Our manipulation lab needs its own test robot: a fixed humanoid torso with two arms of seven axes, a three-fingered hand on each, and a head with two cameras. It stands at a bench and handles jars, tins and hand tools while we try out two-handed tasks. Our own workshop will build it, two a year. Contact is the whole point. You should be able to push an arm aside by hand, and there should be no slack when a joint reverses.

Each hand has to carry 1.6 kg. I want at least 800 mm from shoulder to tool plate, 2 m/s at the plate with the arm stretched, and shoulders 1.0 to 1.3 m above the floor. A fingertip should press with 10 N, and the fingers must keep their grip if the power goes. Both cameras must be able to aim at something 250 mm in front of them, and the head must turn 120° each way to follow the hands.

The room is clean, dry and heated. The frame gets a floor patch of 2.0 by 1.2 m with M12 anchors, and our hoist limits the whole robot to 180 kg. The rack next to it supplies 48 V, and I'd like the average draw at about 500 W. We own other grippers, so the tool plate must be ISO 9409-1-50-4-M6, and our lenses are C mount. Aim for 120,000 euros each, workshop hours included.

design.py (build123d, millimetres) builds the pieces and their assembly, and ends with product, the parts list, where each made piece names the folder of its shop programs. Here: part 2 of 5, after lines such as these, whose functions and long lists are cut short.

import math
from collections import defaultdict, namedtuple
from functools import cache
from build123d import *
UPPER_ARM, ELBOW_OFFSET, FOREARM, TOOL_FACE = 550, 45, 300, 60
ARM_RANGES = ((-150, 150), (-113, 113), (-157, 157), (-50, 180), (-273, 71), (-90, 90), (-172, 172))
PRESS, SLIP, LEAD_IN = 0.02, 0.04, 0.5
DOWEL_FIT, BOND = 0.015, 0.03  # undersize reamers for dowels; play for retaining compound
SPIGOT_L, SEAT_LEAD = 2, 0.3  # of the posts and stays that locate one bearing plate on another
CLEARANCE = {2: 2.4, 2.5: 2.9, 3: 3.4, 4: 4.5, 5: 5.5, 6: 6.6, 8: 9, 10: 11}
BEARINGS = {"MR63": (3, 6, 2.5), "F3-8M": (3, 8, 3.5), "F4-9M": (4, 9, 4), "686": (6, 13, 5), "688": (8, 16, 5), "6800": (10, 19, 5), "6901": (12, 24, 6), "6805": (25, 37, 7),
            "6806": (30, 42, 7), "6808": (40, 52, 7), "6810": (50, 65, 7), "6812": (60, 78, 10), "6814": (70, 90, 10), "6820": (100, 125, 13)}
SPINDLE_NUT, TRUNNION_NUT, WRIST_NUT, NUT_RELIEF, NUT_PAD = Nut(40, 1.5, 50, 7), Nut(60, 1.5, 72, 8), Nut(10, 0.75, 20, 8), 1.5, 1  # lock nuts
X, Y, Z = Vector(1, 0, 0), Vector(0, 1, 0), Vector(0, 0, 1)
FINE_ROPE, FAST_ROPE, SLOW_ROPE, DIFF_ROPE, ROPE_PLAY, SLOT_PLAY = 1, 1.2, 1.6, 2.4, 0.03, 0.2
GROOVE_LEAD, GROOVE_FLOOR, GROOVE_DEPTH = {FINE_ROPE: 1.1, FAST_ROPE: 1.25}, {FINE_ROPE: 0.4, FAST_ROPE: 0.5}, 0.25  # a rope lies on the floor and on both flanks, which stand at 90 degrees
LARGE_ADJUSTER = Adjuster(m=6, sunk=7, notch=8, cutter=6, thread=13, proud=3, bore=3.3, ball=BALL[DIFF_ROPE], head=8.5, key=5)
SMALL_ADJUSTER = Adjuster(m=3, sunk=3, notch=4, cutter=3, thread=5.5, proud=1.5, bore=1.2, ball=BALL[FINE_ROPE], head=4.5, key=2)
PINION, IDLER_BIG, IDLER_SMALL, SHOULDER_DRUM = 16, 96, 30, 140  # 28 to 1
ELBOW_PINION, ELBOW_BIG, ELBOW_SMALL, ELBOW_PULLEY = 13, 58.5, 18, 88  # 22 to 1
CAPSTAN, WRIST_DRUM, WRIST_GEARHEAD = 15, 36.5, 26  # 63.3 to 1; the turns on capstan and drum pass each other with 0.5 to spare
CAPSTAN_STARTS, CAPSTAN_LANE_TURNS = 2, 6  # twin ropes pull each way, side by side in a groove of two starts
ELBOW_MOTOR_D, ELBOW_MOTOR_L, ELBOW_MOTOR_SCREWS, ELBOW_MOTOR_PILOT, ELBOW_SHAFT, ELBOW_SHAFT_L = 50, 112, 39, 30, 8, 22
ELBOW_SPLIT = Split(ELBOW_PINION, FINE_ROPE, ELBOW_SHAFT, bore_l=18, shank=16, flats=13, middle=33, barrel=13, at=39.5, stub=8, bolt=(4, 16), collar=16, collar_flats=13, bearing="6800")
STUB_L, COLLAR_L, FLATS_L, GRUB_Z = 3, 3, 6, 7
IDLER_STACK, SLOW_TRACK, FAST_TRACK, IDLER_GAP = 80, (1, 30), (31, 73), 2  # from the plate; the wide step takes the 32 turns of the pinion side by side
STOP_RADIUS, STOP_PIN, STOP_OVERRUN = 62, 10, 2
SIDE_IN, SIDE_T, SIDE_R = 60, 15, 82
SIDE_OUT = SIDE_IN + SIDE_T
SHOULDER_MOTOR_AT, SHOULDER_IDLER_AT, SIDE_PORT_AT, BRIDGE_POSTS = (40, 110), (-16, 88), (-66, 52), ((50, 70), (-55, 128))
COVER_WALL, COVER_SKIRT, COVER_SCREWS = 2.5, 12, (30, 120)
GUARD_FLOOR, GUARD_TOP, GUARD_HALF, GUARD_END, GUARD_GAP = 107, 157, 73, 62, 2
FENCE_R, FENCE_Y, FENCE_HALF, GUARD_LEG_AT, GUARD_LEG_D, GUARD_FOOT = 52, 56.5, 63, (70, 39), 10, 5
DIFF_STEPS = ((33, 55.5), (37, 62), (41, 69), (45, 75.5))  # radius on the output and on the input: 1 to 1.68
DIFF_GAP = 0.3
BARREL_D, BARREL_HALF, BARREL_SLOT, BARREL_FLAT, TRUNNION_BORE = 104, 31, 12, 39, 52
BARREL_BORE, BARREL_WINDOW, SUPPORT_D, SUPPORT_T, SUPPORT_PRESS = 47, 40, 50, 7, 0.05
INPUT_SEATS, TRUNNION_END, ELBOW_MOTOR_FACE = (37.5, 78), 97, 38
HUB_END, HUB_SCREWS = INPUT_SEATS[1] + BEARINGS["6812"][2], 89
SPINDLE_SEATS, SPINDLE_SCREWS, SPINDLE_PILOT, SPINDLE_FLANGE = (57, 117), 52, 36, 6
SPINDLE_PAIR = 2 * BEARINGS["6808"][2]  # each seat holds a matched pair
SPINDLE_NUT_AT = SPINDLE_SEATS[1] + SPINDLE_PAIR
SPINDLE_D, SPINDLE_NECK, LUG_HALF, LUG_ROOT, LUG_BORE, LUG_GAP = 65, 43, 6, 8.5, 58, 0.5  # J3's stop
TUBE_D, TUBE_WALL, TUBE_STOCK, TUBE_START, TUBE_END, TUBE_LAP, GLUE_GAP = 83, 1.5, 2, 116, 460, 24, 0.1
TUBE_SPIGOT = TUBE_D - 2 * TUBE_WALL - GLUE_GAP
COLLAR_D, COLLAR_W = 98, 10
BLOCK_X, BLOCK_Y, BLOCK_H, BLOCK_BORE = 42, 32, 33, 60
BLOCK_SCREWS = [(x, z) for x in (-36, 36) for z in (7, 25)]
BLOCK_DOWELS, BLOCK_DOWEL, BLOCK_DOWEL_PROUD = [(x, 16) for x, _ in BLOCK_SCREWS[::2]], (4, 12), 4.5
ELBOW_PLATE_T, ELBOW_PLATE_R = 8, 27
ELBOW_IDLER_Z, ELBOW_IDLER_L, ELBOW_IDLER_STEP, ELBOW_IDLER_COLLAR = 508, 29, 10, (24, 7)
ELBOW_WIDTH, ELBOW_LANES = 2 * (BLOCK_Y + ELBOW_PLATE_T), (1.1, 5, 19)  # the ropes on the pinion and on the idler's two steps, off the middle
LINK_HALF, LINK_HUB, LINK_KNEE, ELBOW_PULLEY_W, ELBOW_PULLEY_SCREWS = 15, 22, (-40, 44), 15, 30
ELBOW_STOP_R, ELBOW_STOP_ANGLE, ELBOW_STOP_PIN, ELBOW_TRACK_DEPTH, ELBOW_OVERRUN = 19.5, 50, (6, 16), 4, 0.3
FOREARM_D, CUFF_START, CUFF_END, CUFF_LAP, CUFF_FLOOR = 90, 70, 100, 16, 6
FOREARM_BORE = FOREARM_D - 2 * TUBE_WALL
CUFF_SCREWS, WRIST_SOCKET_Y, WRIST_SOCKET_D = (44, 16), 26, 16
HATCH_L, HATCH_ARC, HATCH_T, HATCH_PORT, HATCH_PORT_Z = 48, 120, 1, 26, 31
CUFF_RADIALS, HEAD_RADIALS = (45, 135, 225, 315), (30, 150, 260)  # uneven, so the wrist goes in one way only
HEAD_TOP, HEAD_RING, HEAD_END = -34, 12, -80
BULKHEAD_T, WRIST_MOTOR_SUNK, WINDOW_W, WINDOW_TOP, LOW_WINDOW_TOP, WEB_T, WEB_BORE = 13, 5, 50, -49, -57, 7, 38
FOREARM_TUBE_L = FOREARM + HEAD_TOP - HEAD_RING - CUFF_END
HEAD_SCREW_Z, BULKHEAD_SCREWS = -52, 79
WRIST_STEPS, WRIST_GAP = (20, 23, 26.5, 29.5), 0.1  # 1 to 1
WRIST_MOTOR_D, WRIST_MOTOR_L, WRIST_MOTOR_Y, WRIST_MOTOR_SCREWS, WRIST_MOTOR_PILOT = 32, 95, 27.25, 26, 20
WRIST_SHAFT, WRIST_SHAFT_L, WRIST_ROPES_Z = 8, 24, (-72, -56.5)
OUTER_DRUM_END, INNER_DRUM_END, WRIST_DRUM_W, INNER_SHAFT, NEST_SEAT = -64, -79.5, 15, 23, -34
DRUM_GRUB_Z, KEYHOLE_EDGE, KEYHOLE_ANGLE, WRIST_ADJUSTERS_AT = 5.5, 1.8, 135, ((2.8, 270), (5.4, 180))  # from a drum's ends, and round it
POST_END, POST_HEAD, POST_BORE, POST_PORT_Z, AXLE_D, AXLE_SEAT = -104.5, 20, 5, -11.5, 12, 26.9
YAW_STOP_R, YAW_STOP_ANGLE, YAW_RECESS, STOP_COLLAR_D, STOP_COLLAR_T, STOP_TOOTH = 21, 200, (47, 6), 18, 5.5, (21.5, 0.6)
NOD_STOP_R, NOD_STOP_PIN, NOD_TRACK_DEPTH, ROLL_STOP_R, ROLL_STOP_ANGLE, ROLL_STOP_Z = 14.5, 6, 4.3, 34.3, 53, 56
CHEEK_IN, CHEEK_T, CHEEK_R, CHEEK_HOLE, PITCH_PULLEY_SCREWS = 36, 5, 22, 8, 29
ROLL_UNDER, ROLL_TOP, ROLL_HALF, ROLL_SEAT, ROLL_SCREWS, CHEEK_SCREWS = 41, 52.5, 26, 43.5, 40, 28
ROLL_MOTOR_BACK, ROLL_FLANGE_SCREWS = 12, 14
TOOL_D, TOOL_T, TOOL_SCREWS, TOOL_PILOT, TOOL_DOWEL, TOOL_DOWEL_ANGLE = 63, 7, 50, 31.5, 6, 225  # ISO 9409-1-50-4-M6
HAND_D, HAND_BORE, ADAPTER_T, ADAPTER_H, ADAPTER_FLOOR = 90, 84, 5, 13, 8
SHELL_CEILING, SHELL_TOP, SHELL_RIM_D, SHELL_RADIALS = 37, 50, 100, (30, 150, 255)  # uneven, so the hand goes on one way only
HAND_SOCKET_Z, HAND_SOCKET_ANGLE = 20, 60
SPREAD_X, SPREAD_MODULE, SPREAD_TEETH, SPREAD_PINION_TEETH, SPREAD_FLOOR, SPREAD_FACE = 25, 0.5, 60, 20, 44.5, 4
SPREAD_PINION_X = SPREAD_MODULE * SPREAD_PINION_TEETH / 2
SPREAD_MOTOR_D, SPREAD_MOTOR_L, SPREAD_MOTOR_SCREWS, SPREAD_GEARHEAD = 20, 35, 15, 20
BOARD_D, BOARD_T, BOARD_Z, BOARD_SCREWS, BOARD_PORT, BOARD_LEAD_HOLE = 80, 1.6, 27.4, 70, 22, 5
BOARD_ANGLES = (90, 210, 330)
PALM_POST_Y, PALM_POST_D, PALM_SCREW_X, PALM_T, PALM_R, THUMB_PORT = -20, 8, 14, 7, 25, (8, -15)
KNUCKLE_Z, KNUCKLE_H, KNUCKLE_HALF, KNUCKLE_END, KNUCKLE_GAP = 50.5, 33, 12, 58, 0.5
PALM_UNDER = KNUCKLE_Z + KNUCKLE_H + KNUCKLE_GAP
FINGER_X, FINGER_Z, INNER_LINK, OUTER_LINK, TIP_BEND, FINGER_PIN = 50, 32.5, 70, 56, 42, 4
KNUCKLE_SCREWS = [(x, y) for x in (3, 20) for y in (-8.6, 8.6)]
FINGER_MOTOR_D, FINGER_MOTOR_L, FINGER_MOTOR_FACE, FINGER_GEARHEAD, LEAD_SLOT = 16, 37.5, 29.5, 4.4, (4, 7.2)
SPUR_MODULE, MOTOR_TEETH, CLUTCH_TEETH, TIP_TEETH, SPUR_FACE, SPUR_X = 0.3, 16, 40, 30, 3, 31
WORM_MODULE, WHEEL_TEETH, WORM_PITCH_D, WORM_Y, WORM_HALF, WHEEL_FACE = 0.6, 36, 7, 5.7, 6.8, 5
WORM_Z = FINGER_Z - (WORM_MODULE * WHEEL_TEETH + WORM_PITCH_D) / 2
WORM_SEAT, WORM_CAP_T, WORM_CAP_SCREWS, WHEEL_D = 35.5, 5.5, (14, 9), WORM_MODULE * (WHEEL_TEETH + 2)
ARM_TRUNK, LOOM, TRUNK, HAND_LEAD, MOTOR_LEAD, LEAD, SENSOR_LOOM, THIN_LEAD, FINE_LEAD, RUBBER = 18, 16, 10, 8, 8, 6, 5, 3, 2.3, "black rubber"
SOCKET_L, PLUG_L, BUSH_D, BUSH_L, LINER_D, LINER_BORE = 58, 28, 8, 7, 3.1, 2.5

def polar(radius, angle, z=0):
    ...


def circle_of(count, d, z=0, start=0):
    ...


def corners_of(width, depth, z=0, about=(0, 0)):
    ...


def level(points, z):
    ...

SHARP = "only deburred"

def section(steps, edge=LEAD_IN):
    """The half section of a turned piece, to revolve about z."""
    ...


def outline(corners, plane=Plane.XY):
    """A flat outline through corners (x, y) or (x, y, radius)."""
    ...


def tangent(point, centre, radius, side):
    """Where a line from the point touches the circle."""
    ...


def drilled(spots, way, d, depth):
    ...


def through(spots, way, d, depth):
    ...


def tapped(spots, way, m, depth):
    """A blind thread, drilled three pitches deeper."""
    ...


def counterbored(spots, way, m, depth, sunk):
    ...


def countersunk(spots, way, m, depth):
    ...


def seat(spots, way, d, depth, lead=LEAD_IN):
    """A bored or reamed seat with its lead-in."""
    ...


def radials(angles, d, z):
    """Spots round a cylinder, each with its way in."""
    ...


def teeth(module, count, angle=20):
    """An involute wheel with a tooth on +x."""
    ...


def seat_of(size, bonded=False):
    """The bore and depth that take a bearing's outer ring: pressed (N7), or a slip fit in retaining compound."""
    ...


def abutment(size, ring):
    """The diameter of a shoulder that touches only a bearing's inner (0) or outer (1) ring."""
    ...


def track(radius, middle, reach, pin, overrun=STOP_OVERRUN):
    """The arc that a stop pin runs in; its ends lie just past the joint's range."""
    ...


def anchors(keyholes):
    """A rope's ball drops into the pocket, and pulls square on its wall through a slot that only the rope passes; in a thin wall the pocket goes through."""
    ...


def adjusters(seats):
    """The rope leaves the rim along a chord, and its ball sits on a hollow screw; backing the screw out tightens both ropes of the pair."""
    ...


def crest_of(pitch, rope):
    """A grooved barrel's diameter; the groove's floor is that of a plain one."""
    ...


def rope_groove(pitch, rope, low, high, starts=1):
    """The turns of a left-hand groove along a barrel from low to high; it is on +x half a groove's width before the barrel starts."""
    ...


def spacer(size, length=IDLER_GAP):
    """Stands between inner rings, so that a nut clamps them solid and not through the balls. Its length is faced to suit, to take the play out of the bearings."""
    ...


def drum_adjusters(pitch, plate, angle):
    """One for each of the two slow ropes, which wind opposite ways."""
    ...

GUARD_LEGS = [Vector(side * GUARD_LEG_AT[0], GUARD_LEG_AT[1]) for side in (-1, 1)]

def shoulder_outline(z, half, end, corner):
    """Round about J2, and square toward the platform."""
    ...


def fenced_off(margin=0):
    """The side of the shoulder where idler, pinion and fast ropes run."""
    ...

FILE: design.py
def make_lead_guard():
    """The elbow motor's lead is snapped into the chimney, and coils round the motor on a floor over the slow ropes and behind a fence against the fast ones."""
    deck, bore = GUARD_FLOOR + COVER_WALL, MOTOR_LEAD + 0.2
    with BuildPart() as part:
        with BuildSketch(Plane.XY.offset(GUARD_FLOOR)):
            add(shoulder_outline(0, GUARD_HALF, GUARD_END, 0))
            add(fenced_off(), mode=Mode.SUBTRACT)
            Circle(ELBOW_MOTOR_D / 2 + GUARD_GAP, mode=Mode.SUBTRACT)
        extrude(amount=COVER_WALL)
        with BuildSketch(Plane.XY.offset(deck)):
            add(fenced_off(COVER_WALL))
            add(fenced_off(), mode=Mode.SUBTRACT)
            Rectangle(2 * FENCE_HALF, 2 * GUARD_END, mode=Mode.INTERSECT)
        extrude(amount=GUARD_TOP - deck)
        with BuildSketch(Plane.XY.offset(SIDE_OUT)):
            with Locations(*GUARD_LEGS):
                Circle(GUARD_LEG_D / 2)
            with Locations(SIDE_PORT_AT):
                Circle(bore / 2 + COVER_WALL)
        extrude(amount=deck - SIDE_OUT)
        seat(level([SIDE_PORT_AT], deck), -Z, bore, deck - SIDE_OUT, 1)
        with Locations(level([SIDE_PORT_AT], SIDE_OUT)):
            Box(2 * MOTOR_LEAD, 0.8 * MOTOR_LEAD, deck - SIDE_OUT, align=(Align.MAX, Align.CENTER, Align.MIN), mode=Mode.SUBTRACT)
        counterbored(level(GUARD_LEGS, deck), -Z, 3, deck - SIDE_OUT, deck - SIDE_OUT - GUARD_FOOT)
    return part.part


def input_steps(first, second):
    (a, r), (b, s) = DIFF_STEPS[first], DIFF_STEPS[second]
    outside, width = seat_of("6812")
    return [(outside, a + DIFF_GAP), (2 * (r - DIFF_GAP), a + DIFF_GAP, SHARP), (2 * (r - DIFF_GAP), b + DIFF_GAP), (2 * (s - DIFF_GAP), b + DIFF_GAP, SHARP), (2 * (s - DIFF_GAP), SIDE_IN - 2),
            (abutment("6820", 0), SIDE_IN - 2), (abutment("6820", 0), SIDE_IN), (BEARINGS["6820"][0], SIDE_IN), (BEARINGS["6820"][0], HUB_END), (outside, HUB_END), (outside, INPUT_SEATS[1]),
            (abutment("6812", 1), INPUT_SEATS[1]), (abutment("6812", 1), INPUT_SEATS[0] + width), (outside, INPUT_SEATS[0] + width)]


def input_ends(first, second):
    """A keyhole for the rope on its small step, and an adjuster for that on its large one."""
    (a, r), (b, s) = DIFF_STEPS[first], DIFF_STEPS[second]
    return [(2 * (r - DIFF_GAP), a + 4.5, 90, DIFF_ROPE)], [(2 * (s - DIFF_GAP), SIDE_IN - 7, 90, 1, LARGE_ADJUSTER)]


def input_pulley(first, second):
    keyholes, seats = input_ends(first, second)
    with BuildPart() as part:
        revolve(section(input_steps(first, second)), Axis.Z)
        tapped(circle_of(6, HUB_SCREWS, HUB_END), -Z, 5, 12)
        anchors(keyholes)
        adjusters(seats)
    return part.part


def make_small_input_pulley():
    return input_pulley(0, 2)


def make_large_input_pulley():
    return input_pulley(1, 3)


DRUM_NOSE, DRUM_END, DRUM_WEB, DRUM_PILOT = SIDE_IN + BEARINGS["6820"][2], SIDE_OUT + SLOW_TRACK[1], 10, BEARINGS["6820"][0] + 0.1
SHOULDER_DRUM_STEPS = [(DRUM_PILOT, DRUM_NOSE), (abutment("6820", 0), DRUM_NOSE), (abutment("6820", 0), SIDE_OUT + 1), (SHOULDER_DRUM - SLOW_ROPE, SIDE_OUT + 1), (SHOULDER_DRUM - SLOW_ROPE, DRUM_END),
                       (110, DRUM_END), (110, HUB_END + DRUM_WEB), (74, HUB_END + DRUM_WEB), (74, HUB_END), (DRUM_PILOT, HUB_END)]
DRUM_ADJUSTERS = drum_adjusters(SHOULDER_DRUM, SIDE_OUT, 90)


def make_shoulder_drum():
    with BuildPart() as part:
        revolve(section(SHOULDER_DRUM_STEPS), Axis.Z)
        through(circle_of(6, HUB_SCREWS, HUB_END), Z, CLEARANCE[5], DRUM_WEB)
        adjusters(DRUM_ADJUSTERS)
    return part.part


TRUNNION = [(BARREL_D - 30, BARREL_SLOT / 2), (BARREL_D, BARREL_SLOT / 2), (BARREL_D, BARREL_HALF), (abutment("6812", 0), BARREL_HALF), (abutment("6812", 0), INPUT_SEATS[0]),
            (60, INPUT_SEATS[0]), (60, TRUNNION_END), (TRUNNION_BORE, TRUNNION_END)]  # its ends are threaded M60 x 1.5
SUPPORT_AT = ELBOW_SPLIT.barrel + COLLAR_L
CARRIER_STEPS = [*[(d, -z) for d, z in TRUNNION[::-1]], *TRUNNION, (TRUNNION_BORE, ELBOW_MOTOR_FACE), (ELBOW_MOTOR_PILOT, ELBOW_MOTOR_FACE), (ELBOW_MOTOR_PILOT, BARREL_HALF), (BARREL_BORE, BARREL_HALF),
                 (BARREL_BORE, -SUPPORT_AT), (SUPPORT_D, -SUPPORT_AT), (SUPPORT_D, -SUPPORT_AT - SUPPORT_T - 2), (TRUNNION_BORE, -SUPPORT_AT - SUPPORT_T - 2)]


def make_carrier():
    with BuildPart() as part:
        revolve(section(CARRIER_STEPS), Axis.Z)
        with Locations((0, -BARREL_FLAT - BARREL_D / 2, 0)):
            Box(BARREL_D, BARREL_D, 2 * BARREL_HALF, mode=Mode.SUBTRACT)  # the spindle's flat
        through([(0, -BARREL_FLAT, 0)], Y, SPINDLE_PILOT, BARREL_FLAT - 14)
        tapped([(p.X, -BARREL_FLAT, p.Y) for p in circle_of(4, SPINDLE_SCREWS, 0, 45)], Y, 5, 12)
        through(circle_of(4, ELBOW_MOTOR_SCREWS, ELBOW_MOTOR_FACE, 45), -Z, CLEARANCE[4], ELBOW_MOTOR_FACE - BARREL_HALF)
        through([(0, BARREL_D / 2, 0)], -Y, BARREL_WINDOW, BARREL_D / 2 - 10)  # the elbow's long ropes are hooked, wound and tensioned through it
    return part.part


TRUNNION_GAP = INPUT_SEATS[1] - INPUT_SEATS[0] - BEARINGS["6812"][2]


def make_trunnion_spacer():
    return spacer("6812", TRUNNION_GAP)


def make_pinion_support():  # carries the elbow pinion's outboard bearing
    (outside, width), lip = seat_of("6800", True), abutment("6800", 1)
    with BuildPart() as part:
        revolve(section([(outside, 0), (SUPPORT_D + SUPPORT_PRESS, 0), (SUPPORT_D + SUPPORT_PRESS, SUPPORT_T), (lip, SUPPORT_T), (lip, width), (outside, width)]), Axis.Z)
        through(circle_of(2, 35), Z, 5, SUPPORT_T)  # tapped M5, to draw it out
    return part.part


SPINDLE_END = SPINDLE_NUT_AT + SPINDLE_NUT.width + 1
FLANGE_TOP, OUTPUT_UNDER = BARREL_FLAT + SPINDLE_FLANGE, DIFF_STEPS[0][1] + DIFF_GAP
LUG_TOP, LUG_UNDER = OUTPUT_UNDER - LUG_GAP, FLANGE_TOP + 5 + LUG_GAP  # the output pulley's lug passes over the screws' heads


def spindle_steps(flange_top):  # its end is threaded M40 x 1.5
    return [(31, BARREL_FLAT - 3), (SPINDLE_PILOT - SLIP, BARREL_FLAT - 3), (SPINDLE_PILOT - SLIP, BARREL_FLAT), (SPINDLE_D, BARREL_FLAT), (SPINDLE_D, flange_top), (SPINDLE_NECK, flange_top),
            (SPINDLE_NECK, SPINDLE_SEATS[0]), (40, SPINDLE_SEATS[0]), (40, SPINDLE_END), (34, SPINDLE_END), (34, SPINDLE_SEATS[0]), (31, SPINDLE_SEATS[0])]


def all_but(half, middle, inside, outside):
    """A ring without the sector that is left standing as a lug."""
    with BuildSketch() as sketch:
        Circle(outside / 2)
        Circle(inside / 2, mode=Mode.SUBTRACT)
        add(outline([(0, 0), *[tuple(polar(outside, middle + side * half))[:2] for side in (-1, 1)]]), mode=Mode.SUBTRACT)
    return sketch.face()


def spindle_relief():
    face = all_but(LUG_HALF, 0, SPINDLE_NECK, SPINDLE_D + 40)
    return Pos(0, 0, FLANGE_TOP) * face.fillet_2d(LUG_ROOT, [v for v in face.vertices() if v.X > 0 and abs(math.hypot(v.X, v.Y) - SPINDLE_NECK / 2) < 0.01])


def make_spindle():  # its lug and the output pulley's stop J3
    with BuildPart() as part:
        revolve(section(spindle_steps(LUG_TOP)), Axis.Z)
        extrude(spindle_relief(), LUG_TOP - FLANGE_TOP, dir=Z, mode=Mode.SUBTRACT)
        through(circle_of(4, SPINDLE_SCREWS, BARREL_FLAT, 45), Z, CLEARANCE[5], SPINDLE_FLANGE)
    return part.part


def make_spindle_spacer():
    return spacer("6808", SPINDLE_SEATS[1] - SPINDLE_SEATS[0] - SPINDLE_PAIR)


def lock_screw_at(nut):
    """Where a lock nut's set screw goes in."""
    return Vector(nut.outside / 2, 0, (NUT_RELIEF + nut.width) / 2)


# ---------------------------------------------------------------- Upper arm and elbow
OUTPUT_STAIRS = [(2 * (a - DIFF_GAP), z, SHARP) for (a, r), end in zip(DIFF_STEPS, [r + DIFF_GAP for _, r in DIFF_STEPS[1:]] + [TUBE_START - COLLAR_W]) for z in (r + DIFF_GAP, end)]
OUTPUT_SEAT = BEARINGS["6808"][1] - PRESS
OUTPUT_STEPS = [(OUTPUT_SEAT, OUTPUT_UNDER), (LUG_BORE, OUTPUT_UNDER), (LUG_BORE, LUG_UNDER), (OUTPUT_STAIRS[0][0], LUG_UNDER), *OUTPUT_STAIRS[1:], (COLLAR_D, TUBE_START - COLLAR_W), (COLLAR_D, TUBE_START),
                (TUBE_SPIGOT, TUBE_START), (TUBE_SPIGOT, TUBE_START + TUBE_LAP), (73, TUBE_START + TUBE_LAP), (73, SPINDLE_NUT_AT), (OUTPUT_SEAT, SPINDLE_NUT_AT), (OUTPUT_SEAT, SPINDLE_SEATS[1]),
                (abutment("6808", 1), SPINDLE_SEATS[1]), (abutment("6808", 1), SPINDLE_SEATS[0] + SPINDLE_PAIR), (OUTPUT_SEAT, SPINDLE_SEATS[0] + SPINDLE_PAIR)]
OUTPUT_KEYHOLES = [(2 * (a - DIFF_GAP), r + 3.6, 180, DIFF_ROPE) for a, r in DIFF_STEPS]
TUBE_PIN, TUBE_PINS = 3, (TUBE_START + TUBE_LAP / 2, TUBE_END - TUBE_LAP / 2)  # clock the elbow to J3 while the glue sets
NUT_PORT = Vector(-TUBE_D / 2, 0, SPINDLE_NUT_AT + lock_screw_at(SPINDLE_NUT).Z)  # a key reaches the spindle nut's set screw through it, and a pin its slots


def output_relief():
    return Pos(0, 0, OUTPUT_UNDER) * all_but(180 - ARM_RANGES[2][1] - STOP_OVERRUN - LUG_HALF, 180, LUG_BORE - 10, OUTPUT_STAIRS[0][0] + 10)


def make_output_pulley():
    with BuildPart() as part:
        revolve(section(OUTPUT_STEPS), Axis.Z)
        extrude(output_relief(), OUTPUT_UNDER - LUG_UNDER, dir=-Z, mode=Mode.SUBTRACT)
        anchors(OUTPUT_KEYHOLES)
        drilled([(TUBE_D / 2, 0, TUBE_PINS[0])], -X, TUBE_PIN - DOWEL_FIT, 8)  # reamed
        through([NUT_PORT], X, CLEARANCE[4], 8)
    return part.part


def make_upper_arm_tube():
    length, bored, drawn = TUBE_END - TUBE_START, TUBE_D - 2 * TUBE_WALL, TUBE_D - 2 * TUBE_STOCK
    with BuildPart() as part:
        revolve(section([(TUBE_D, 0), (TUBE_D, length), (bored, length), (bored, length - TUBE_LAP - 1), (drawn, length - TUBE_LAP - 1), (drawn, TUBE_LAP + 1), (bored, TUBE_LAP + 1), (bored, 0)], 0), Axis.Z)
        through([(TUBE_D / 2, 0, z - TUBE_START) for z in TUBE_PINS], -X, TUBE_PIN - DOWEL_FIT, TUBE_STOCK)  # reamed
        through([NUT_PORT - Z * TUBE_START], X, CLEARANCE[4], TUBE_STOCK)
    return part.part


def make_elbow_block():
    with BuildPart() as part:
        with BuildSketch():
            Rectangle(2 * BLOCK_X, 2 * BLOCK_Y)
        extrude(amount=BLOCK_H)
        revolve(section([(0, -TUBE_LAP), (TUBE_SPIGOT, -TUBE_LAP), (TUBE_SPIGOT, 0), (0, 0)], 0), Axis.Z)
        with Locations((0, 0, BLOCK_H)):
            Box(BLOCK_BORE, 2 * BLOCK_Y, 2 * (BLOCK_H - 10), mode=Mode.SUBTRACT)  # room for the idlers
        through([(0, 0, -TUBE_LAP)], Z, BLOCK_BORE - 1, TUBE_LAP + BLOCK_H)
        through([(0, 0, -TUBE_LAP)], Z, 72, TUBE_LAP - 4)
        through([(TUBE_D / 2, 0, TUBE_PINS[1] - TUBE_END)], -X, TUBE_PIN - DOWEL_FIT, 8)  # reamed
        for side in (-1, 1):
            tapped([(x, side * BLOCK_Y, z) for x, z in BLOCK_SCREWS], -side * Y, 4, 10)
            drilled([(x, side * BLOCK_Y, z) for x, z in BLOCK_DOWELS], -side * Y, BLOCK_DOWEL[0] - DOWEL_FIT, BLOCK_DOWEL[1] - BLOCK_DOWEL_PROUD + 1)  # reamed
    return part.part


def elbow_track(hand):
    """The floor of the track for a pulley's stop pin, as the finished plate has it. The pin ends J4's travel before the link meets the idlers' ropes, or the forearm the upper arm."""
    (low, high), pin = ARM_RANGES[3], ELBOW_STOP_PIN[0]
    play = math.degrees(0.1 * pin / ELBOW_STOP_R)
    return Pos(hand * ELBOW_OFFSET, UPPER_ARM - TUBE_END, ELBOW_TRACK_DEPTH) * track(ELBOW_STOP_R, ELBOW_STOP_ANGLE - hand * (low + high) / 2, (high - low) / 2, pin, ELBOW_OVERRUN - play)


def elbow_plate(hand):
    """Lies on its inner face, with y along the upper arm; but for the track, the other hand is its mirror image."""
    axis, back, front = (ELBOW_OFFSET, UPPER_ARM - TUBE_END), (-BLOCK_X, BLOCK_H + 3), (BLOCK_X, BLOCK_H - 6)
    with BuildPart() as part:
        with BuildSketch():
            add(outline([(-BLOCK_X, 0), (BLOCK_X, 0), (*front, 20), tangent(front, axis, ELBOW_PLATE_R, 1), tangent(back, axis, ELBOW_PLATE_R, -1), (*back, 10)]))
            with Locations(axis):
                Circle(ELBOW_PLATE_R)
        extrude(amount=ELBOW_PLATE_T)
        through([axis], Z, abutment("6901", 1), ELBOW_PLATE_T)
        seat([axis], Z, *seat_of("6901", True))
        seat([(0, ELBOW_IDLER_Z - TUBE_END)], Z, BEARINGS["688"][0], ELBOW_PLATE_T)
        through(BLOCK_SCREWS, Z, CLEARANCE[4], ELBOW_PLATE_T)
        drilled(BLOCK_DOWELS, Z, BLOCK_DOWEL[0] + SLIP / 2, BLOCK_DOWEL_PROUD + 1)  # reamed
        if hand < 0:
            mirror(about=Plane.YZ, mode=Mode.REPLACE)
        extrude(elbow_track(hand), ELBOW_TRACK_DEPTH, dir=-Z, mode=Mode.SUBTRACT)
    return part.part


def make_near_elbow_plate():
    return elbow_plate(1)


def make_far_elbow_plate():
    return elbow_plate(-1)


def plain_shaft(d, length):
    with BuildPart() as part:
        revolve(section([(0, 0), (d, 0), (d, length), (0, length)]), Axis.Z)
    return part.part


def make_elbow_idler_shaft():  # the idlers' bearings slide on it
    return plain_shaft(BEARINGS["688"][0] - BOND, ELBOW_WIDTH)


def make_elbow_axle():
    return plain_shaft(BEARINGS["6901"][0], ELBOW_WIDTH)


def make_elbow_link():
    """Lies with z along J4 and y along the forearm."""
    heel, toe, knee = (-ELBOW_OFFSET - 33, CUFF_START), (-ELBOW_OFFSET + 33, CUFF_START), LINK_KNEE
    with BuildPart() as part:
        with BuildSketch():
            add(outline([heel, (heel[0], CUFF_START - 16, 6), (*knee, 20), tangent(knee, (0, 0), LINK_HUB, 1), tangent(toe, (0, 0), LINK_HUB, -1), toe]))
            Circle(LINK_HUB)
        extrude(amount=LINK_HALF, both=True)
        seat([(0, 0, LINK_HALF)], -Z, BEARINGS["6901"][0] - PRESS, 2 * LINK_HALF)
        through(circle_of(3, ELBOW_PULLEY_SCREWS, -LINK_HALF, 90), Z, 4, 2 * LINK_HALF)  # tapped M4
        through([(-24, 42, -LINK_HALF)], Z, 16, 2 * LINK_HALF)
        tapped([(p.X - ELBOW_OFFSET, CUFF_START, p.Y) for p in corners_of(*CUFF_SCREWS)], -Y, 5, 11)
    return part.part


ELBOW_PULLEY_STEPS = [(12 + SLIP, 0), (ELBOW_PULLEY - FAST_ROPE, 0), (ELBOW_PULLEY - FAST_ROPE, ELBOW_PULLEY_W), (abutment("6901", 0), ELBOW_PULLEY_W),
                      (abutment("6901", 0), BLOCK_Y - LINK_HALF), (12 + SLIP, BLOCK_Y - LINK_HALF)]


TEARDROP_EYE, TEARDROP_R, TEARDROP_W, TEARDROP_DEPTH, TEARDROP_THROAT = (0, -25), 4.5, 3, 4, -39.5

def teardrop():
    """The channel round an island that takes the bight of the doubled rope, and evens out its two strands; its mouth is flared."""
    half, outer, tip = TEARDROP_W / 2, TEARDROP_R + TEARDROP_W, (0, TEARDROP_THROAT + 4)
    sides = [[tangent((side * half, TEARDROP_THROAT), TEARDROP_EYE, outer, side), (side * half, TEARDROP_THROAT, 4), (side * 10, TEARDROP_THROAT - 5), (side * 10, TEARDROP_THROAT - 9)][::side] for side in (1, -1)]
    with BuildSketch() as sketch:
        add(outline(sides[0] + sides[1]))
        with Locations(TEARDROP_EYE):
            Circle(outer)
            Circle(TEARDROP_R, mode=Mode.SUBTRACT)
        add(outline([(*tip, 0.5), tangent(tip, TEARDROP_EYE, TEARDROP_R, -1), tangent(tip, TEARDROP_EYE, TEARDROP_R, 1)]), mode=Mode.SUBTRACT)
    return Pos(0, 0, ELBOW_PULLEY_W - TEARDROP_DEPTH) * sketch.face()


def make_elbow_pulley():
    with BuildPart() as part:
        revolve(section(ELBOW_PULLEY_STEPS), Axis.Z)
        counterbored(circle_of(3, ELBOW_PULLEY_SCREWS, ELBOW_PULLEY_W, 90), -Z, 4, ELBOW_PULLEY_W, 8)
        through([polar(30, 90 + side * a) for a in (20, 60, 100) for side in (-1, 1)], Z, 14, ELBOW_PULLEY_W)
        through([polar(ELBOW_STOP_R, ELBOW_STOP_ANGLE)], Z, ELBOW_STOP_PIN[0] - DOWEL_FIT, ELBOW_PULLEY_W)  # reamed, for J4's stop pin
        extrude(teardrop(), TEARDROP_DEPTH, dir=Z, mode=Mode.SUBTRACT)
    return part.part


# ---------------------------------------------------------------- Forearm and wrist
CUFF_H = CUFF_END - CUFF_START
CUFF_STEPS = [(0, 0), (FOREARM_D - 8, 0), (FOREARM_D, 4), (FOREARM_D, CUFF_H), (FOREARM_BORE - 0.1, CUFF_H), (FOREARM_BORE - 0.1, CUFF_H + CUFF_LAP), (78, CUFF_H + CUFF_LAP), (78, CUFF_FLOOR), (0, CUFF_FLOOR)]


def make_forearm_cuff():
    with BuildPart() as part:
        revolve(section(CUFF_STEPS), Axis.Z)
        through(corners_of(*CUFF_SCREWS), Z, CLEARANCE[5], CUFF_FLOOR)
        through([(0, WRIST_SOCKET_Y, 0)], Z, WRIST_SOCKET_D, CUFF_FLOOR)  # tapped M16 x 1.5
        for spots, way in radials(CUFF_RADIALS, FOREARM_BORE, CUFF_H + CUFF_LAP / 2):
            through(spots, way, 3, 6)  # tapped M3
    return part.part


def make_forearm_tube():
    with BuildPart() as part:
        with BuildSketch():
            Circle(FOREARM_D / 2)
            Circle(FOREARM_BORE / 2, mode=Mode.SUBTRACT)
        extrude(amount=FOREARM_TUBE_L)
        for spots, way in radials(CUFF_RADIALS, FOREARM_D, CUFF_LAP / 2) + radials(HEAD_RADIALS, FOREARM_D, FOREARM + HEAD_SCREW_Z - CUFF_END):
            through(spots, way, CLEARANCE[3], 2 * TUBE_WALL)
        through([(-FOREARM_D / 2, 0, HATCH_PORT_Z)], X, HATCH_PORT, 4 * TUBE_WALL)  # opens between the wrist motors, on their plugs
    return part.part


def make_forearm_hatch():
    with BuildPart() as part:
        with BuildSketch(Plane.XZ.rotated((0, 0, 180 - HATCH_ARC / 2))):
            with Locations((FOREARM_D / 2, 0)):
                Rectangle(HATCH_T, HATCH_L, align=Align.MIN)
        revolve(axis=Axis.Z, revolution_arc=HATCH_ARC)
        for spots, way in radials(CUFF_RADIALS[1:3], FOREARM_D + 2 * HATCH_T, CUFF_LAP / 2):
            through(spots, way, CLEARANCE[3], 2 * HATCH_T)
    return part.part


HEAD_SEAT = HEAD_TOP - BEARINGS["6810"][2]
POST_BEARING, NEST_BEARING, HEAD_BEARING = (seat_of(size)[0] for size in ("6800", "6805", "6810"))
FOREARM_HEAD_STEPS = [(72, HEAD_END), (FOREARM_BORE - 0.1, HEAD_END), (FOREARM_BORE - 0.1, HEAD_TOP - HEAD_RING), (FOREARM_D, HEAD_TOP - HEAD_RING), (FOREARM_D, HEAD_TOP), (HEAD_BEARING, HEAD_TOP),
                      (HEAD_BEARING, HEAD_SEAT), (abutment("6810", 1), HEAD_SEAT), (abutment("6810", 1), WINDOW_TOP + WEB_T), (WEB_BORE, WINDOW_TOP + WEB_T), (WEB_BORE, WINDOW_TOP), (72, WINDOW_TOP)]
BULKHEAD_SPOTS, BULKHEAD_DOWELS = [polar(BULKHEAD_SCREWS / 2, a) for a in (30, 150, 210, 330)], circle_of(2, BULKHEAD_SCREWS)
WRIST_MOTORS, BULKHEAD_UNDER = circle_of(2, 2 * WRIST_MOTOR_Y, 0, 90), HEAD_END - BULKHEAD_T


def head_windows():
    """The ropes are wound and tensioned through these two, before the tube goes on; the low one leaves the rim for one of the tube's screws."""
    return [Plane((0, side * (WRIST_MOTOR_Y + 5), top)) * Face.make_rect(WINDOW_W, FOREARM_D / 2) for side, top in ((1, WINDOW_TOP), (-1, LOW_WINDOW_TOP))]


def make_forearm_head():
    with BuildPart() as part:
        revolve(section(FOREARM_HEAD_STEPS), Axis.Z)
        extrude(head_windows(), WINDOW_TOP - HEAD_END, dir=-Z, mode=Mode.SUBTRACT)
        tapped(level(BULKHEAD_SPOTS, HEAD_END), Z, 3, 9)
        drilled(level(BULKHEAD_DOWELS, HEAD_END), Z, 3 - DOWEL_FIT, 7)  # reamed
        seat(level(WRIST_MOTORS, WINDOW_TOP), Z, *seat_of("686", True), SEAT_LEAD)  # the capstans' outboard bearings
        through(level(WRIST_MOTORS, WINDOW_TOP), Z, abutment("686", 1), BEARINGS["686"][2] + 0.5)
        for spots, way in radials(HEAD_RADIALS, FOREARM_BORE, HEAD_SCREW_Z):
            through(spots, way, 3, 8)  # tapped M3
    return part.part


def make_bulkhead():
    with BuildPart() as part:
        with BuildSketch():
            Circle(FOREARM_BORE / 2 - 0.5)
            Circle(abutment("6800", 1) / 2, mode=Mode.SUBTRACT)
        extrude(amount=BULKHEAD_T)
        seat([(0, 0, 0)], Z, *seat_of("6800"))
        through(WRIST_MOTORS, Z, WRIST_MOTOR_D + 1, WRIST_MOTOR_SUNK)
        seat(level(WRIST_MOTORS, WRIST_MOTOR_SUNK), Z, WRIST_MOTOR_PILOT, BULKHEAD_T)
        through([(0, 0, BULKHEAD_T)], -Z, *YAW_RECESS)  # the stop collar turns in it
        through([polar(YAW_STOP_R, YAW_STOP_ANGLE)], Z, 3 - DOWEL_FIT, BULKHEAD_T)  # reamed, for J5's stop pin
        through(BULKHEAD_SPOTS + corners_of(WRIST_MOTOR_SCREWS, 2 * WRIST_MOTOR_Y), Z, CLEARANCE[3], BULKHEAD_T)
        through(BULKHEAD_DOWELS, Z, 3 + SLIP / 2, BULKHEAD_T)  # reamed
    return part.part


STOP_COLLAR_TURN = YAW_STOP_ANGLE - 180 - sum(ARM_RANGES[4]) / 2  # in the middle of J5's range its tooth points away from the pin


def make_stop_collar():
    tip, half = STOP_TOOTH
    with BuildPart() as part:
        with BuildSketch():
            Circle(STOP_COLLAR_D / 2)
            add(outline([(tip, -half), (tip, half), tangent((tip, half), (0, 0), STOP_COLLAR_D / 2, 1), tangent((tip, -half), (0, 0), STOP_COLLAR_D / 2, -1)]))
        extrude(amount=STOP_COLLAR_T)
        seat([(0, 0, STOP_COLLAR_T)], -Z, BEARINGS["6800"][0] + SLIP, STOP_COLLAR_T, 0.3)
        for spots, way in radials([-STOP_COLLAR_TURN], POST_HEAD, STOP_COLLAR_T / 2):
            through(spots, way, 3 - DOWEL_FIT, POST_HEAD)  # reamed, for two pins that key it to the post
    return part.part


CAPSTAN_D, CAPSTAN_SEAT = crest_of(CAPSTAN, FINE_ROPE), WINDOW_TOP - BULKHEAD_UNDER - WRIST_MOTOR_SUNK  # from the motor's face
CAPSTAN_LOW, CAPSTAN_HIGH, CAPSTAN_END = 8.5, CAPSTAN_SEAT - 0.5, CAPSTAN_SEAT + BEARINGS["686"][2]
CAPSTAN_LEAD = CAPSTAN_STARTS * GROOVE_LEAD[FINE_ROPE]
CAPSTAN_ROWS = [CAPSTAN_LOW + KEYHOLE_EDGE + k * CAPSTAN_LANE_TURNS * CAPSTAN_LEAD for k in range(3)]  # a drive's ropes take the rows either side of its lane
CAPSTAN_GROOVE = (CAPSTAN, FINE_ROPE, CAPSTAN_ROWS[0] - 1.5 * GROOVE_LEAD[FINE_ROPE], CAPSTAN_HIGH, CAPSTAN_STARTS)
CAPSTAN_KEYHOLES = [(CAPSTAN_D, z, angle, FINE_ROPE) for z in CAPSTAN_ROWS for angle in (0, 180)]  # one in each start
CAPSTAN_STEPS = [(WRIST_SHAFT + BOND, CAPSTAN_LOW), (CAPSTAN_D, CAPSTAN_LOW), (CAPSTAN_D, CAPSTAN_HIGH), (abutment("686", 0), CAPSTAN_HIGH), (abutment("686", 0), CAPSTAN_SEAT), (BEARINGS["686"][0], CAPSTAN_SEAT),
                 (BEARINGS["686"][0], CAPSTAN_END), (0, CAPSTAN_END), (0, WRIST_SHAFT_L + 0.5), (WRIST_SHAFT + BOND, WRIST_SHAFT_L + 0.5)]


def make_capstan():
    with BuildPart() as part:
        revolve(section(CAPSTAN_STEPS, 0.3), Axis.Z)
        add(rope_groove(*CAPSTAN_GROOVE), mode=Mode.SUBTRACT)
        anchors(CAPSTAN_KEYHOLES)
    return part.part


def stairs(first, end, way=1):
    """Two steps of the wrist differential, which meet their mates on lines through the wrist centre. The edges where a rope crosses over stay square, so that it lands on the step."""
    (r, near), (s, far) = ((2 * (size - WRIST_GAP), way * (size + WRIST_GAP)) for size in WRIST_STEPS[first:first + 2])
    return [(r, near, SHARP), (r, far), (s, far, SHARP), (s, end)]


INNER_TOP, OUTER_TOP, NEST_TOP = -WRIST_STEPS[0] - WRIST_GAP, -WRIST_STEPS[2] - WRIST_GAP, NEST_SEAT + BEARINGS["6805"][2]
LOWER_SEAT = INNER_DRUM_END + 2 * DRUM_GRUB_Z + BEARINGS["6800"][2]  # clear of the drum's set screws
INNER_INPUT_STEPS = [(POST_BEARING, INNER_TOP), *stairs(0, OUTER_TOP + 0.4, -1), (abutment("6805", 0), OUTER_TOP + 0.4), (abutment("6805", 0), NEST_TOP), (25, NEST_TOP), (25, NEST_SEAT - 0.5), (INNER_SHAFT, NEST_SEAT - 0.5),
                     (INNER_SHAFT, INNER_DRUM_END), (POST_BEARING, INNER_DRUM_END), (POST_BEARING, LOWER_SEAT), (abutment("6800", 1), LOWER_SEAT), (abutment("6800", 1), INNER_TOP - 5), (POST_BEARING, INNER_TOP - 5)]
OUTER_INPUT_STEPS = [(NEST_BEARING, OUTER_TOP), *stairs(2, HEAD_TOP + 1, -1), (abutment("6810", 0), HEAD_TOP + 1), (abutment("6810", 0), HEAD_TOP), (50, HEAD_TOP), (50, HEAD_SEAT),
                     (WRIST_DRUM - FINE_ROPE, HEAD_SEAT), (WRIST_DRUM - FINE_ROPE, OUTER_DRUM_END), (INNER_SHAFT + 0.6, OUTER_DRUM_END), (INNER_SHAFT + 0.6, NEST_SEAT - 1), (abutment("6805", 1), NEST_SEAT - 1),
                     (abutment("6805", 1), NEST_SEAT), (NEST_BEARING, NEST_SEAT)]
INNER_DRUM_STEPS = [(INNER_SHAFT + SLIP, 0), (WRIST_DRUM - FINE_ROPE, 0), (WRIST_DRUM - FINE_ROPE, WRIST_DRUM_W), (INNER_SHAFT + SLIP, WRIST_DRUM_W)]
STEP_KEYHOLES = [(2 * (r - WRIST_GAP), -r - 1.7, 0, FINE_ROPE) for r in WRIST_STEPS]
DRUM_GRUBS = (30, 120)


def twin_ends(end, way):
    """A wrist drum's anchors. Each rope of one pair has its own adjuster. Those of the other pair are of one length, so their keyholes lie as far apart round the drum as round the capstan."""
    d, apart = WRIST_DRUM - FINE_ROPE, 180 * CAPSTAN / WRIST_DRUM
    return ([(d, end + way * (WRIST_DRUM_W - KEYHOLE_EDGE), way * angle, FINE_ROPE) for angle in (KEYHOLE_ANGLE, KEYHOLE_ANGLE - apart)],
            [(d, end + way * z, way * angle % 360, way, SMALL_ADJUSTER) for z, angle in WRIST_ADJUSTERS_AT])


(INNER_KEYHOLES, INNER_ADJUSTERS), (OUTER_KEYHOLES, OUTER_ADJUSTERS) = twin_ends(0, 1), twin_ends(OUTER_DRUM_END + WRIST_DRUM_W, -1)


def make_inner_wrist_input():
    with BuildPart() as part:
        revolve(section(INNER_INPUT_STEPS, 0.3), Axis.Z)
        anchors(STEP_KEYHOLES[:2])
    return part.part


def make_outer_wrist_input():
    with BuildPart() as part:
        revolve(section(OUTER_INPUT_STEPS, 0.3), Axis.Z)
        anchors(STEP_KEYHOLES[2:] + OUTER_KEYHOLES)
        adjusters(OUTER_ADJUSTERS)
    return part.part


def make_inner_wrist_drum():
    with BuildPart() as part:
        revolve(section(INNER_DRUM_STEPS, 0.3), Axis.Z)
        for spots, way in radials(DRUM_GRUBS, WRIST_DRUM, DRUM_GRUB_Z):
            through(spots, way, 4, 8)  # M4 set screws
        anchors(INNER_KEYHOLES)
        adjusters(INNER_ADJUSTERS)
    return part.part


POST_STEPS = [(POST_BORE, POST_END), (10, POST_END), (10, INNER_TOP), (abutment("6800", 0), INNER_TOP), (abutment("6800", 0), INNER_TOP + 1), (POST_HEAD, INNER_TOP + 1), (POST_HEAD, 5.5), (POST_HEAD - 7, 9), (POST_BORE, 9)]
WRIST_SPACER_L = BULKHEAD_T - BEARINGS["6800"][2] - STOP_COLLAR_T
WRIST_NUT_AT = BULKHEAD_UNDER - WRIST_SPACER_L


def keyway(side):
    """The floor of a slot through the post's wall. The stop collar's pin slides along it, so the nut clamps the collar with the bearings."""
    with BuildSketch(Plane((side, 0, HEAD_END - STOP_COLLAR_T / 2), x_dir=Z, z_dir=side * X)) as sketch:
        SlotCenterToCenter(1, 3 + SLIP / 2)
    return sketch.sketch.face()


def make_wrist_post():  # its end is threaded M10 x 0.75
    with BuildPart() as part:
        revolve(section(POST_STEPS), Axis.Z)
        through([(0, -POST_HEAD / 2, 0)], Y, AXLE_D, POST_HEAD)  # reamed
        drilled([(0, -POST_HEAD / 2, POST_PORT_Z)], Y, BUSH_D, POST_HEAD / 2)  # the roll motor's lead leaves beside the axle, where the motor never comes
        through([(0, POST_HEAD / 2, -NOD_STOP_R)], -Y, NOD_STOP_PIN - DOWEL_FIT, POST_HEAD / 2)  # reamed, for J6's stop pin
        for side in (-1, 1):
            extrude(keyway(side), POST_HEAD / 2, dir=side * X, mode=Mode.SUBTRACT)
    return part.part


def make_post_spacer():
    return spacer("6800", INNER_TOP - BEARINGS["6800"][2] - LOWER_SEAT)


def make_collar_spacer():
    return spacer("6800", LOWER_SEAT - BEARINGS["6800"][2] - HEAD_END)


def make_wrist_spacer():
    return spacer("6800", WRIST_SPACER_L)


AXLE_END = AXLE_SEAT + BEARINGS["6800"][2]
AXLE_STEPS = [(0, -AXLE_END), (10, -AXLE_END), (10, -AXLE_SEAT), (AXLE_D + 1.5 * PRESS, -AXLE_SEAT), (AXLE_D + 1.5 * PRESS, AXLE_SEAT), (10, AXLE_SEAT), (10, AXLE_END), (0, AXLE_END)]


def make_wrist_axle():
    with BuildPart() as part:
        revolve(section(AXLE_STEPS, 0.3), Axis.Z)
    return part.part


def pitch_pulley_steps(first):
    return [(POST_BEARING, WRIST_STEPS[first] + WRIST_GAP), *stairs(first, CHEEK_IN), (abutment("6800", 1), CHEEK_IN), (abutment("6800", 1), AXLE_END), (POST_BEARING, AXLE_END)]


def pitch_ends(first):
    r, s = WRIST_STEPS[first:first + 2]
    return [(2 * (r - WRIST_GAP), r + 1.7, 270, FINE_ROPE)], [(2 * (s - WRIST_GAP), CHEEK_IN - 2.8, 180, 1, SMALL_ADJUSTER)]


def nod_track():
    return Pos(0, 0, WRIST_STEPS[0] + WRIST_GAP + NOD_TRACK_DEPTH) * track(NOD_STOP_R, 90, ARM_RANGES[5][1], NOD_STOP_PIN)


def pitch_pulley(first):
    (keyholes, seats), spots = pitch_ends(first), circle_of(3, PITCH_PULLEY_SCREWS, CHEEK_IN, 90)
    with BuildPart() as part:
        revolve(section(pitch_pulley_steps(first), 0.3), Axis.Z)
        if first:
            through(spots, -Z, 3, CHEEK_IN)  # tapped M3
        else:
            tapped(spots, -Z, 3, 8)
            extrude(nod_track(), NOD_TRACK_DEPTH, dir=-Z, mode=Mode.SUBTRACT)
        anchors(keyholes)
        adjusters(seats)
    return part.part


def make_small_pitch_pulley():
    return pitch_pulley(0)


def make_large_pitch_pulley():
    return pitch_pulley(2)


CHEEK_SPOTS = circle_of(3, PITCH_PULLEY_SCREWS, CHEEK_T, 90) + [Vector(side * CHEEK_SCREWS / 2, -(ROLL_UNDER + ROLL_TOP) / 2, CHEEK_T) for side in (-1, 1)]


def make_wrist_cheek():
    with BuildPart() as part:
        with BuildSketch():
            Circle(CHEEK_R)
            Rectangle(2 * CHEEK_R, ROLL_TOP, align=(Align.CENTER, Align.MAX))
        extrude(amount=CHEEK_T)
        countersunk(CHEEK_SPOTS, -Z, 3, CHEEK_T)
        seat([(0, 0, CHEEK_T)], -Z, CHEEK_HOLE, CHEEK_T)
    return part.part


def make_roll_housing():
    height = ROLL_TOP - ROLL_UNDER
    with BuildPart() as part:
        with BuildSketch():
            RectangleRounded(2 * ROLL_HALF, 2 * CHEEK_IN, 4)
            Circle(abutment("6806", 1) / 2, mode=Mode.SUBTRACT)
        extrude(amount=height)
        seat([(0, 0, 0)], Z, seat_of("6806")[0], ROLL_SEAT + BEARINGS["6806"][2] - ROLL_UNDER)
        through(corners_of(ROLL_SCREWS, ROLL_SCREWS), Z, 3, height)  # tapped M3
        through([polar(ROLL_STOP_R, ROLL_STOP_ANGLE)], Z, 3 - DOWEL_FIT, height)  # reamed, for J7's stop pin
        for side in (-1, 1):
            tapped([(x * CHEEK_SCREWS / 2, side * CHEEK_IN, height / 2) for x in (-1, 1)], -side * Y, 3, 8)
    return part.part


TOOL_FLOOR = TOOL_FACE - 6.5  # takes a gripper's solid boss
TOOL_SCREW_SEAT = TOOL_FLOOR - 3.5  # the heads of the motor flange's screws lie below the pilot's floor
TOOL_PLATE_STEPS = [(0, ROLL_SEAT), (30, ROLL_SEAT), (30, ROLL_SEAT + 7), (abutment("6806", 0), ROLL_SEAT + 7), (abutment("6806", 0), ROLL_SEAT + 7.5), (37, ROLL_SEAT + 7.5), (37, TOOL_FACE - TOOL_T), (TOOL_D, TOOL_FACE - TOOL_T), (TOOL_D, TOOL_FACE),
                    (TOOL_PILOT, TOOL_FACE), (TOOL_PILOT, TOOL_FLOOR), (0, TOOL_FLOOR)]


def make_tool_plate():  # ISO 9409-1-50-4-M6
    with BuildPart() as part:
        revolve(section(TOOL_PLATE_STEPS), Axis.Z)
        through(circle_of(4, TOOL_SCREWS, TOOL_FACE), -Z, 6, TOOL_T)  # tapped M6
        through([polar(TOOL_SCREWS / 2, TOOL_DOWEL_ANGLE, TOOL_FACE)], -Z, TOOL_DOWEL + SLIP / 2, TOOL_T)  # reamed, for a gripper's pin
        drilled([polar(TOOL_D / 2, ROLL_STOP_ANGLE, ROLL_STOP_Z)], polar(-1, ROLL_STOP_ANGLE), 3 - DOWEL_FIT, 8)  # reamed, for the pin that meets the housing's
        counterbored(circle_of(3, ROLL_FLANGE_SCREWS, TOOL_FLOOR), -Z, 3, TOOL_FLOOR - ROLL_SEAT, TOOL_FLOOR - TOOL_SCREW_SEAT)
    return part.part


# ---------------------------------------------------------------- Hand
ADAPTER_STEPS = [(24, -3), (TOOL_PILOT - SLIP, -3), (TOOL_PILOT - SLIP, 0), (HAND_D, 0), (HAND_D, ADAPTER_T), (HAND_BORE - 0.1, ADAPTER_T), (HAND_BORE - 0.1, ADAPTER_H), (72, ADAPTER_H),
                 (72, ADAPTER_FLOOR), (32, ADAPTER_FLOOR), (32, 1), (24, 1)]
SHELL_SCREW_Z = ADAPTER_FLOOR + 2


def make_hand_adapter():  # mates with ISO 9409-1-50-4-M6
    with BuildPart() as part:
        revolve(section(ADAPTER_STEPS), Axis.Z)
        countersunk(circle_of(4, TOOL_SCREWS, ADAPTER_FLOOR), -Z, 6, ADAPTER_FLOOR)
        through([polar(TOOL_SCREWS / 2, TOOL_DOWEL_ANGLE)], Z, TOOL_DOWEL - DOWEL_FIT, ADAPTER_FLOOR)  # reamed, for the pin that enters the tool plate
        for spots, way in radials(SHELL_RADIALS, HAND_BORE, SHELL_SCREW_Z):
            through(spots, way, 3, 7)  # tapped M3
    return part.part


SHELL_STEPS = [(HAND_BORE, ADAPTER_T), (HAND_D, ADAPTER_T), (HAND_D, SHELL_CEILING + 1), (SHELL_RIM_D, SHELL_CEILING + 7), (SHELL_RIM_D, SHELL_TOP), (0, SHELL_TOP), (0, SHELL_CEILING), (HAND_BORE, SHELL_CEILING)]
SPREAD_PIVOTS = circle_of(2, 2 * SPREAD_X, 0, 180)
SPREAD_MOTOR_SPOTS = [Vector(-SPREAD_PINION_X, side * SPREAD_MOTOR_SCREWS / 2) for side in (-1, 1)]
THUMB_SPOTS = [Vector(y, x) for x, y in KNUCKLE_SCREWS[2:]]
BOARD_SPOTS = [polar(BOARD_SCREWS / 2, a) for a in BOARD_ANGLES]
LEAD_HOLES = [*SPREAD_PIVOTS, Vector(*THUMB_PORT)]
SUPPLY_PLUG, MOTOR_PLUGS = Vector(-4, 27), [Vector(-32, 7), Vector(32, 7), Vector(10, -31), Vector(-9, -31)]


def make_hand_shell():
    top = SHELL_TOP - SHELL_CEILING
    with BuildPart() as part:
        revolve(section(SHELL_STEPS), Axis.Z)
        with BuildSketch(Plane.XY.offset(SHELL_TOP)) as wells:  # the spread train lies sunk in the top
            with Locations(*SPREAD_PIVOTS):
                Circle(SPREAD_MODULE * SPREAD_TEETH / 2 + 1.5)
            Rectangle(2 * SPREAD_X, 4 * SPREAD_PINION_X + 1)
        extrude(amount=SPREAD_FLOOR - SHELL_TOP, mode=Mode.SUBTRACT)
        through(level(SPREAD_PIVOTS, SHELL_CEILING), Z, abutment("686", 1), top)
        seat(level(SPREAD_PIVOTS, SPREAD_FLOOR), -Z, *seat_of("686"), 0.3)
        through([(-SPREAD_PINION_X, 0, SHELL_CEILING)], Z, 6, top)  # reamed, the gear motor's pilot
        through([(SPREAD_PINION_X, 0, SHELL_CEILING)], Z, 3, top)  # reamed, the idler's pin
        counterbored(level(SPREAD_MOTOR_SPOTS, SPREAD_FLOOR), -Z, 2, SPREAD_FLOOR - SHELL_CEILING, 2.5)
        through(level(THUMB_SPOTS, SHELL_CEILING), Z, CLEARANCE[2.5], top)
        through([(0, PALM_POST_Y, SHELL_CEILING)], Z, CLEARANCE[4], top)
        through([(*THUMB_PORT, SHELL_CEILING)], Z, 4, top)
        tapped(level(BOARD_SPOTS, SHELL_CEILING), Z, 3, 7)
        for spots, way in radials(SHELL_RADIALS, HAND_D, SHELL_SCREW_Z):
            through(spots, way, CLEARANCE[3], 4)
        for spots, way in radials([HAND_SOCKET_ANGLE], HAND_D, HAND_SOCKET_Z):
            through(spots, way, 12, 5)  # tapped M12 x 1
    return part.part


def turned_over(spots):
    return [Vector(p.X, -p.Y) for p in spots]


def make_hand_board():  # hangs with its parts and plugs toward the shell's open end
    with BuildPart() as part:
        with BuildSketch():
            Circle(BOARD_D / 2)
            with Locations((-SPREAD_PINION_X, 0)):
                Circle(BOARD_PORT / 2, mode=Mode.SUBTRACT)
            with Locations(*turned_over(LEAD_HOLES)):
                Circle(BOARD_LEAD_HOLE / 2, mode=Mode.SUBTRACT)
            with Locations(*turned_over(BOARD_SPOTS)):
                Circle(1.6, mode=Mode.SUBTRACT)
        extrude(amount=BOARD_T)
    return part.part


SPREAD_GEAR_Z, SPREAD_PHASE = KNUCKLE_Z - SPREAD_FACE - 1, 90 / SPREAD_TEETH  # a quarter of a tooth off the finger, so one gear serves both sides
SPREAD_GEAR_STEPS = [(3.2, SPREAD_FLOOR - 5), (6, SPREAD_FLOOR - 5), (6, SPREAD_FLOOR), (abutment("686", 0), SPREAD_FLOOR), (abutment("686", 0), SPREAD_GEAR_Z), (SPREAD_MODULE * (SPREAD_TEETH + 2), SPREAD_GEAR_Z),
                     (SPREAD_MODULE * (SPREAD_TEETH + 2), SPREAD_GEAR_Z + SPREAD_FACE), (24, SPREAD_GEAR_Z + SPREAD_FACE), (24, KNUCKLE_Z), (6 - SLIP, KNUCKLE_Z), (6 - SLIP, KNUCKLE_Z + 2), (3.2, KNUCKLE_Z + 2)]


def make_spread_gear():  # hollow for the finger's lead
    with BuildPart() as part:
        revolve(section(SPREAD_GEAR_STEPS[:5] + [(24, SPREAD_GEAR_Z)] + SPREAD_GEAR_STEPS[8:], 0), Axis.Z)
        with BuildSketch(Plane.XY.offset(SPREAD_GEAR_Z)):
            add(teeth(SPREAD_MODULE, SPREAD_TEETH))
            Circle(11, mode=Mode.SUBTRACT)
        extrude(amount=SPREAD_FACE)
        countersunk([p.rotate(Axis.Z, -SPREAD_PHASE) for p in level(KNUCKLE_SCREWS[:2], SPREAD_GEAR_Z)], Z, 2.5, KNUCKLE_Z - SPREAD_GEAR_Z)
    return part.part


def spur_steps(module, count, face, bore):
    return [(bore, 0), (module * (count + 2), 0), (module * (count + 2), face), (bore, face)]


def spur(module, count, face, bore):
    with BuildPart() as part:
        extrude(teeth(module, count), face, dir=Z)
        through([(0, 0, 0)], Z, bore, face)
    return part.part


SPREAD_PINION = (SPREAD_MODULE, SPREAD_PINION_TEETH, SPREAD_FACE + 0.5, 3 + BOND)
MOTOR_PINION = (SPUR_MODULE, MOTOR_TEETH, SPUR_FACE + 0.5, 2 + BOND)
CLUTCH_GEAR = (SPUR_MODULE, CLUTCH_TEETH, SPUR_FACE, 3)  # tapped M3 x 0.25: it screws off its disc spring when the inner link is blocked
TIP_GEAR = (SPUR_MODULE, TIP_TEETH, SPUR_FACE, 3 + BOND)


def make_spread_pinion():
    return spur(*SPREAD_PINION)


def make_finger_pinion():
    return spur(*MOTOR_PINION)


def make_clutch_gear():
    return spur(*CLUTCH_GEAR)


def make_tip_gear():
    return spur(*TIP_GEAR)


SPREAD_PIN_STEPS = [(0, SHELL_CEILING + 1), (3 + PRESS, SHELL_CEILING + 1), (3 + PRESS, SPREAD_FLOOR), (6, SPREAD_FLOOR), (6, SPREAD_GEAR_Z - 0.4), (3 + BOND - SLIP, SPREAD_GEAR_Z - 0.4), (3 + BOND - SLIP, SHELL_TOP - 0.2), (0, SHELL_TOP - 0.2)]
PALM_POST_STEPS = [(0, SHELL_TOP), (PALM_POST_D, SHELL_TOP), (PALM_POST_D, PALM_UNDER - 1), (0, PALM_UNDER - 1)]


def make_spread_pin():
    with BuildPart() as part:
        revolve(section(SPREAD_PIN_STEPS, 0.2), Axis.Z)
    return part.part


def make_palm_post():
    with BuildPart() as part:
        revolve(section(PALM_POST_STEPS), Axis.Z)
        tapped([(0, 0, SHELL_TOP)], Z, 4, 9)
        tapped([(0, 0, PALM_UNDER - 1)], -Z, 4, 9)
    return part.part


PALM_SPOTS = [Vector(0, y, PALM_T) for y in (PALM_POST_Y, PALM_SCREW_X)]


def make_palm():
    with BuildPart() as part:
        with BuildSketch():
            SlotCenterToCenter(2 * SPREAD_X, 2 * PALM_R)
        extrude(amount=PALM_T)
        with BuildSketch():
            Rectangle(2 * KNUCKLE_HALF, 2 * PALM_R)  # lies on the fixed finger and the post
        extrude(amount=-1)
        seat(SPREAD_PIVOTS, Z, *seat_of("686", True), 0.3)
        through(SPREAD_PIVOTS, Z, abutment("686", 1), BEARINGS["686"][2] + 0.5)
        countersunk(PALM_SPOTS, -Z, 4, PALM_T + 1)
    return part.part


def motor_axis():
    """The finger motor's place across the knuckle, in mesh with both spur gears."""
    a, b = (SPUR_MODULE * (MOTOR_TEETH + count) / 2 for count in (CLUTCH_TEETH, TIP_TEETH))
    y = (b * b - a * a) / (4 * WORM_Y)
    return y, WORM_Z - math.sqrt(a * a - (WORM_Y - y) ** 2)


FINGER_MOTOR_Y, FINGER_MOTOR_Z = motor_axis()
WORM_SPOTS = [Vector(KNUCKLE_END, side * WORM_Y, WORM_Z) for side in (1, -1)]
WORM_CAP_SPOTS = [Vector(KNUCKLE_END, side * WORM_CAP_SCREWS[0] / 2, WORM_CAP_SCREWS[1]) for side in (1, -1)]
GEAR_WINDOW = (FINGER_MOTOR_FACE, WORM_SEAT, FINGER_MOTOR_Z - 4.5, WORM_Z + 7.5)  # from, to, bottom, top
WORM_SHOULDER, THRUST_SEAT = WORM_SEAT + BEARINGS["MR63"][2], FINGER_X - WORM_HALF - BEARINGS["F4-9M"][2]
OPENING_SEAT = FINGER_X + WORM_HALF + BEARINGS["F3-8M"][2]  # a second thrust bearing takes the worm's push as the finger opens, and re-arms its clutch
KNUCKLE_WAIST, WHEEL_ROOM, WHEEL_FLOOR = FINGER_Z - 6, THRUST_SEAT + 0.5, FINGER_Z - WHEEL_D / 2 - 0.4
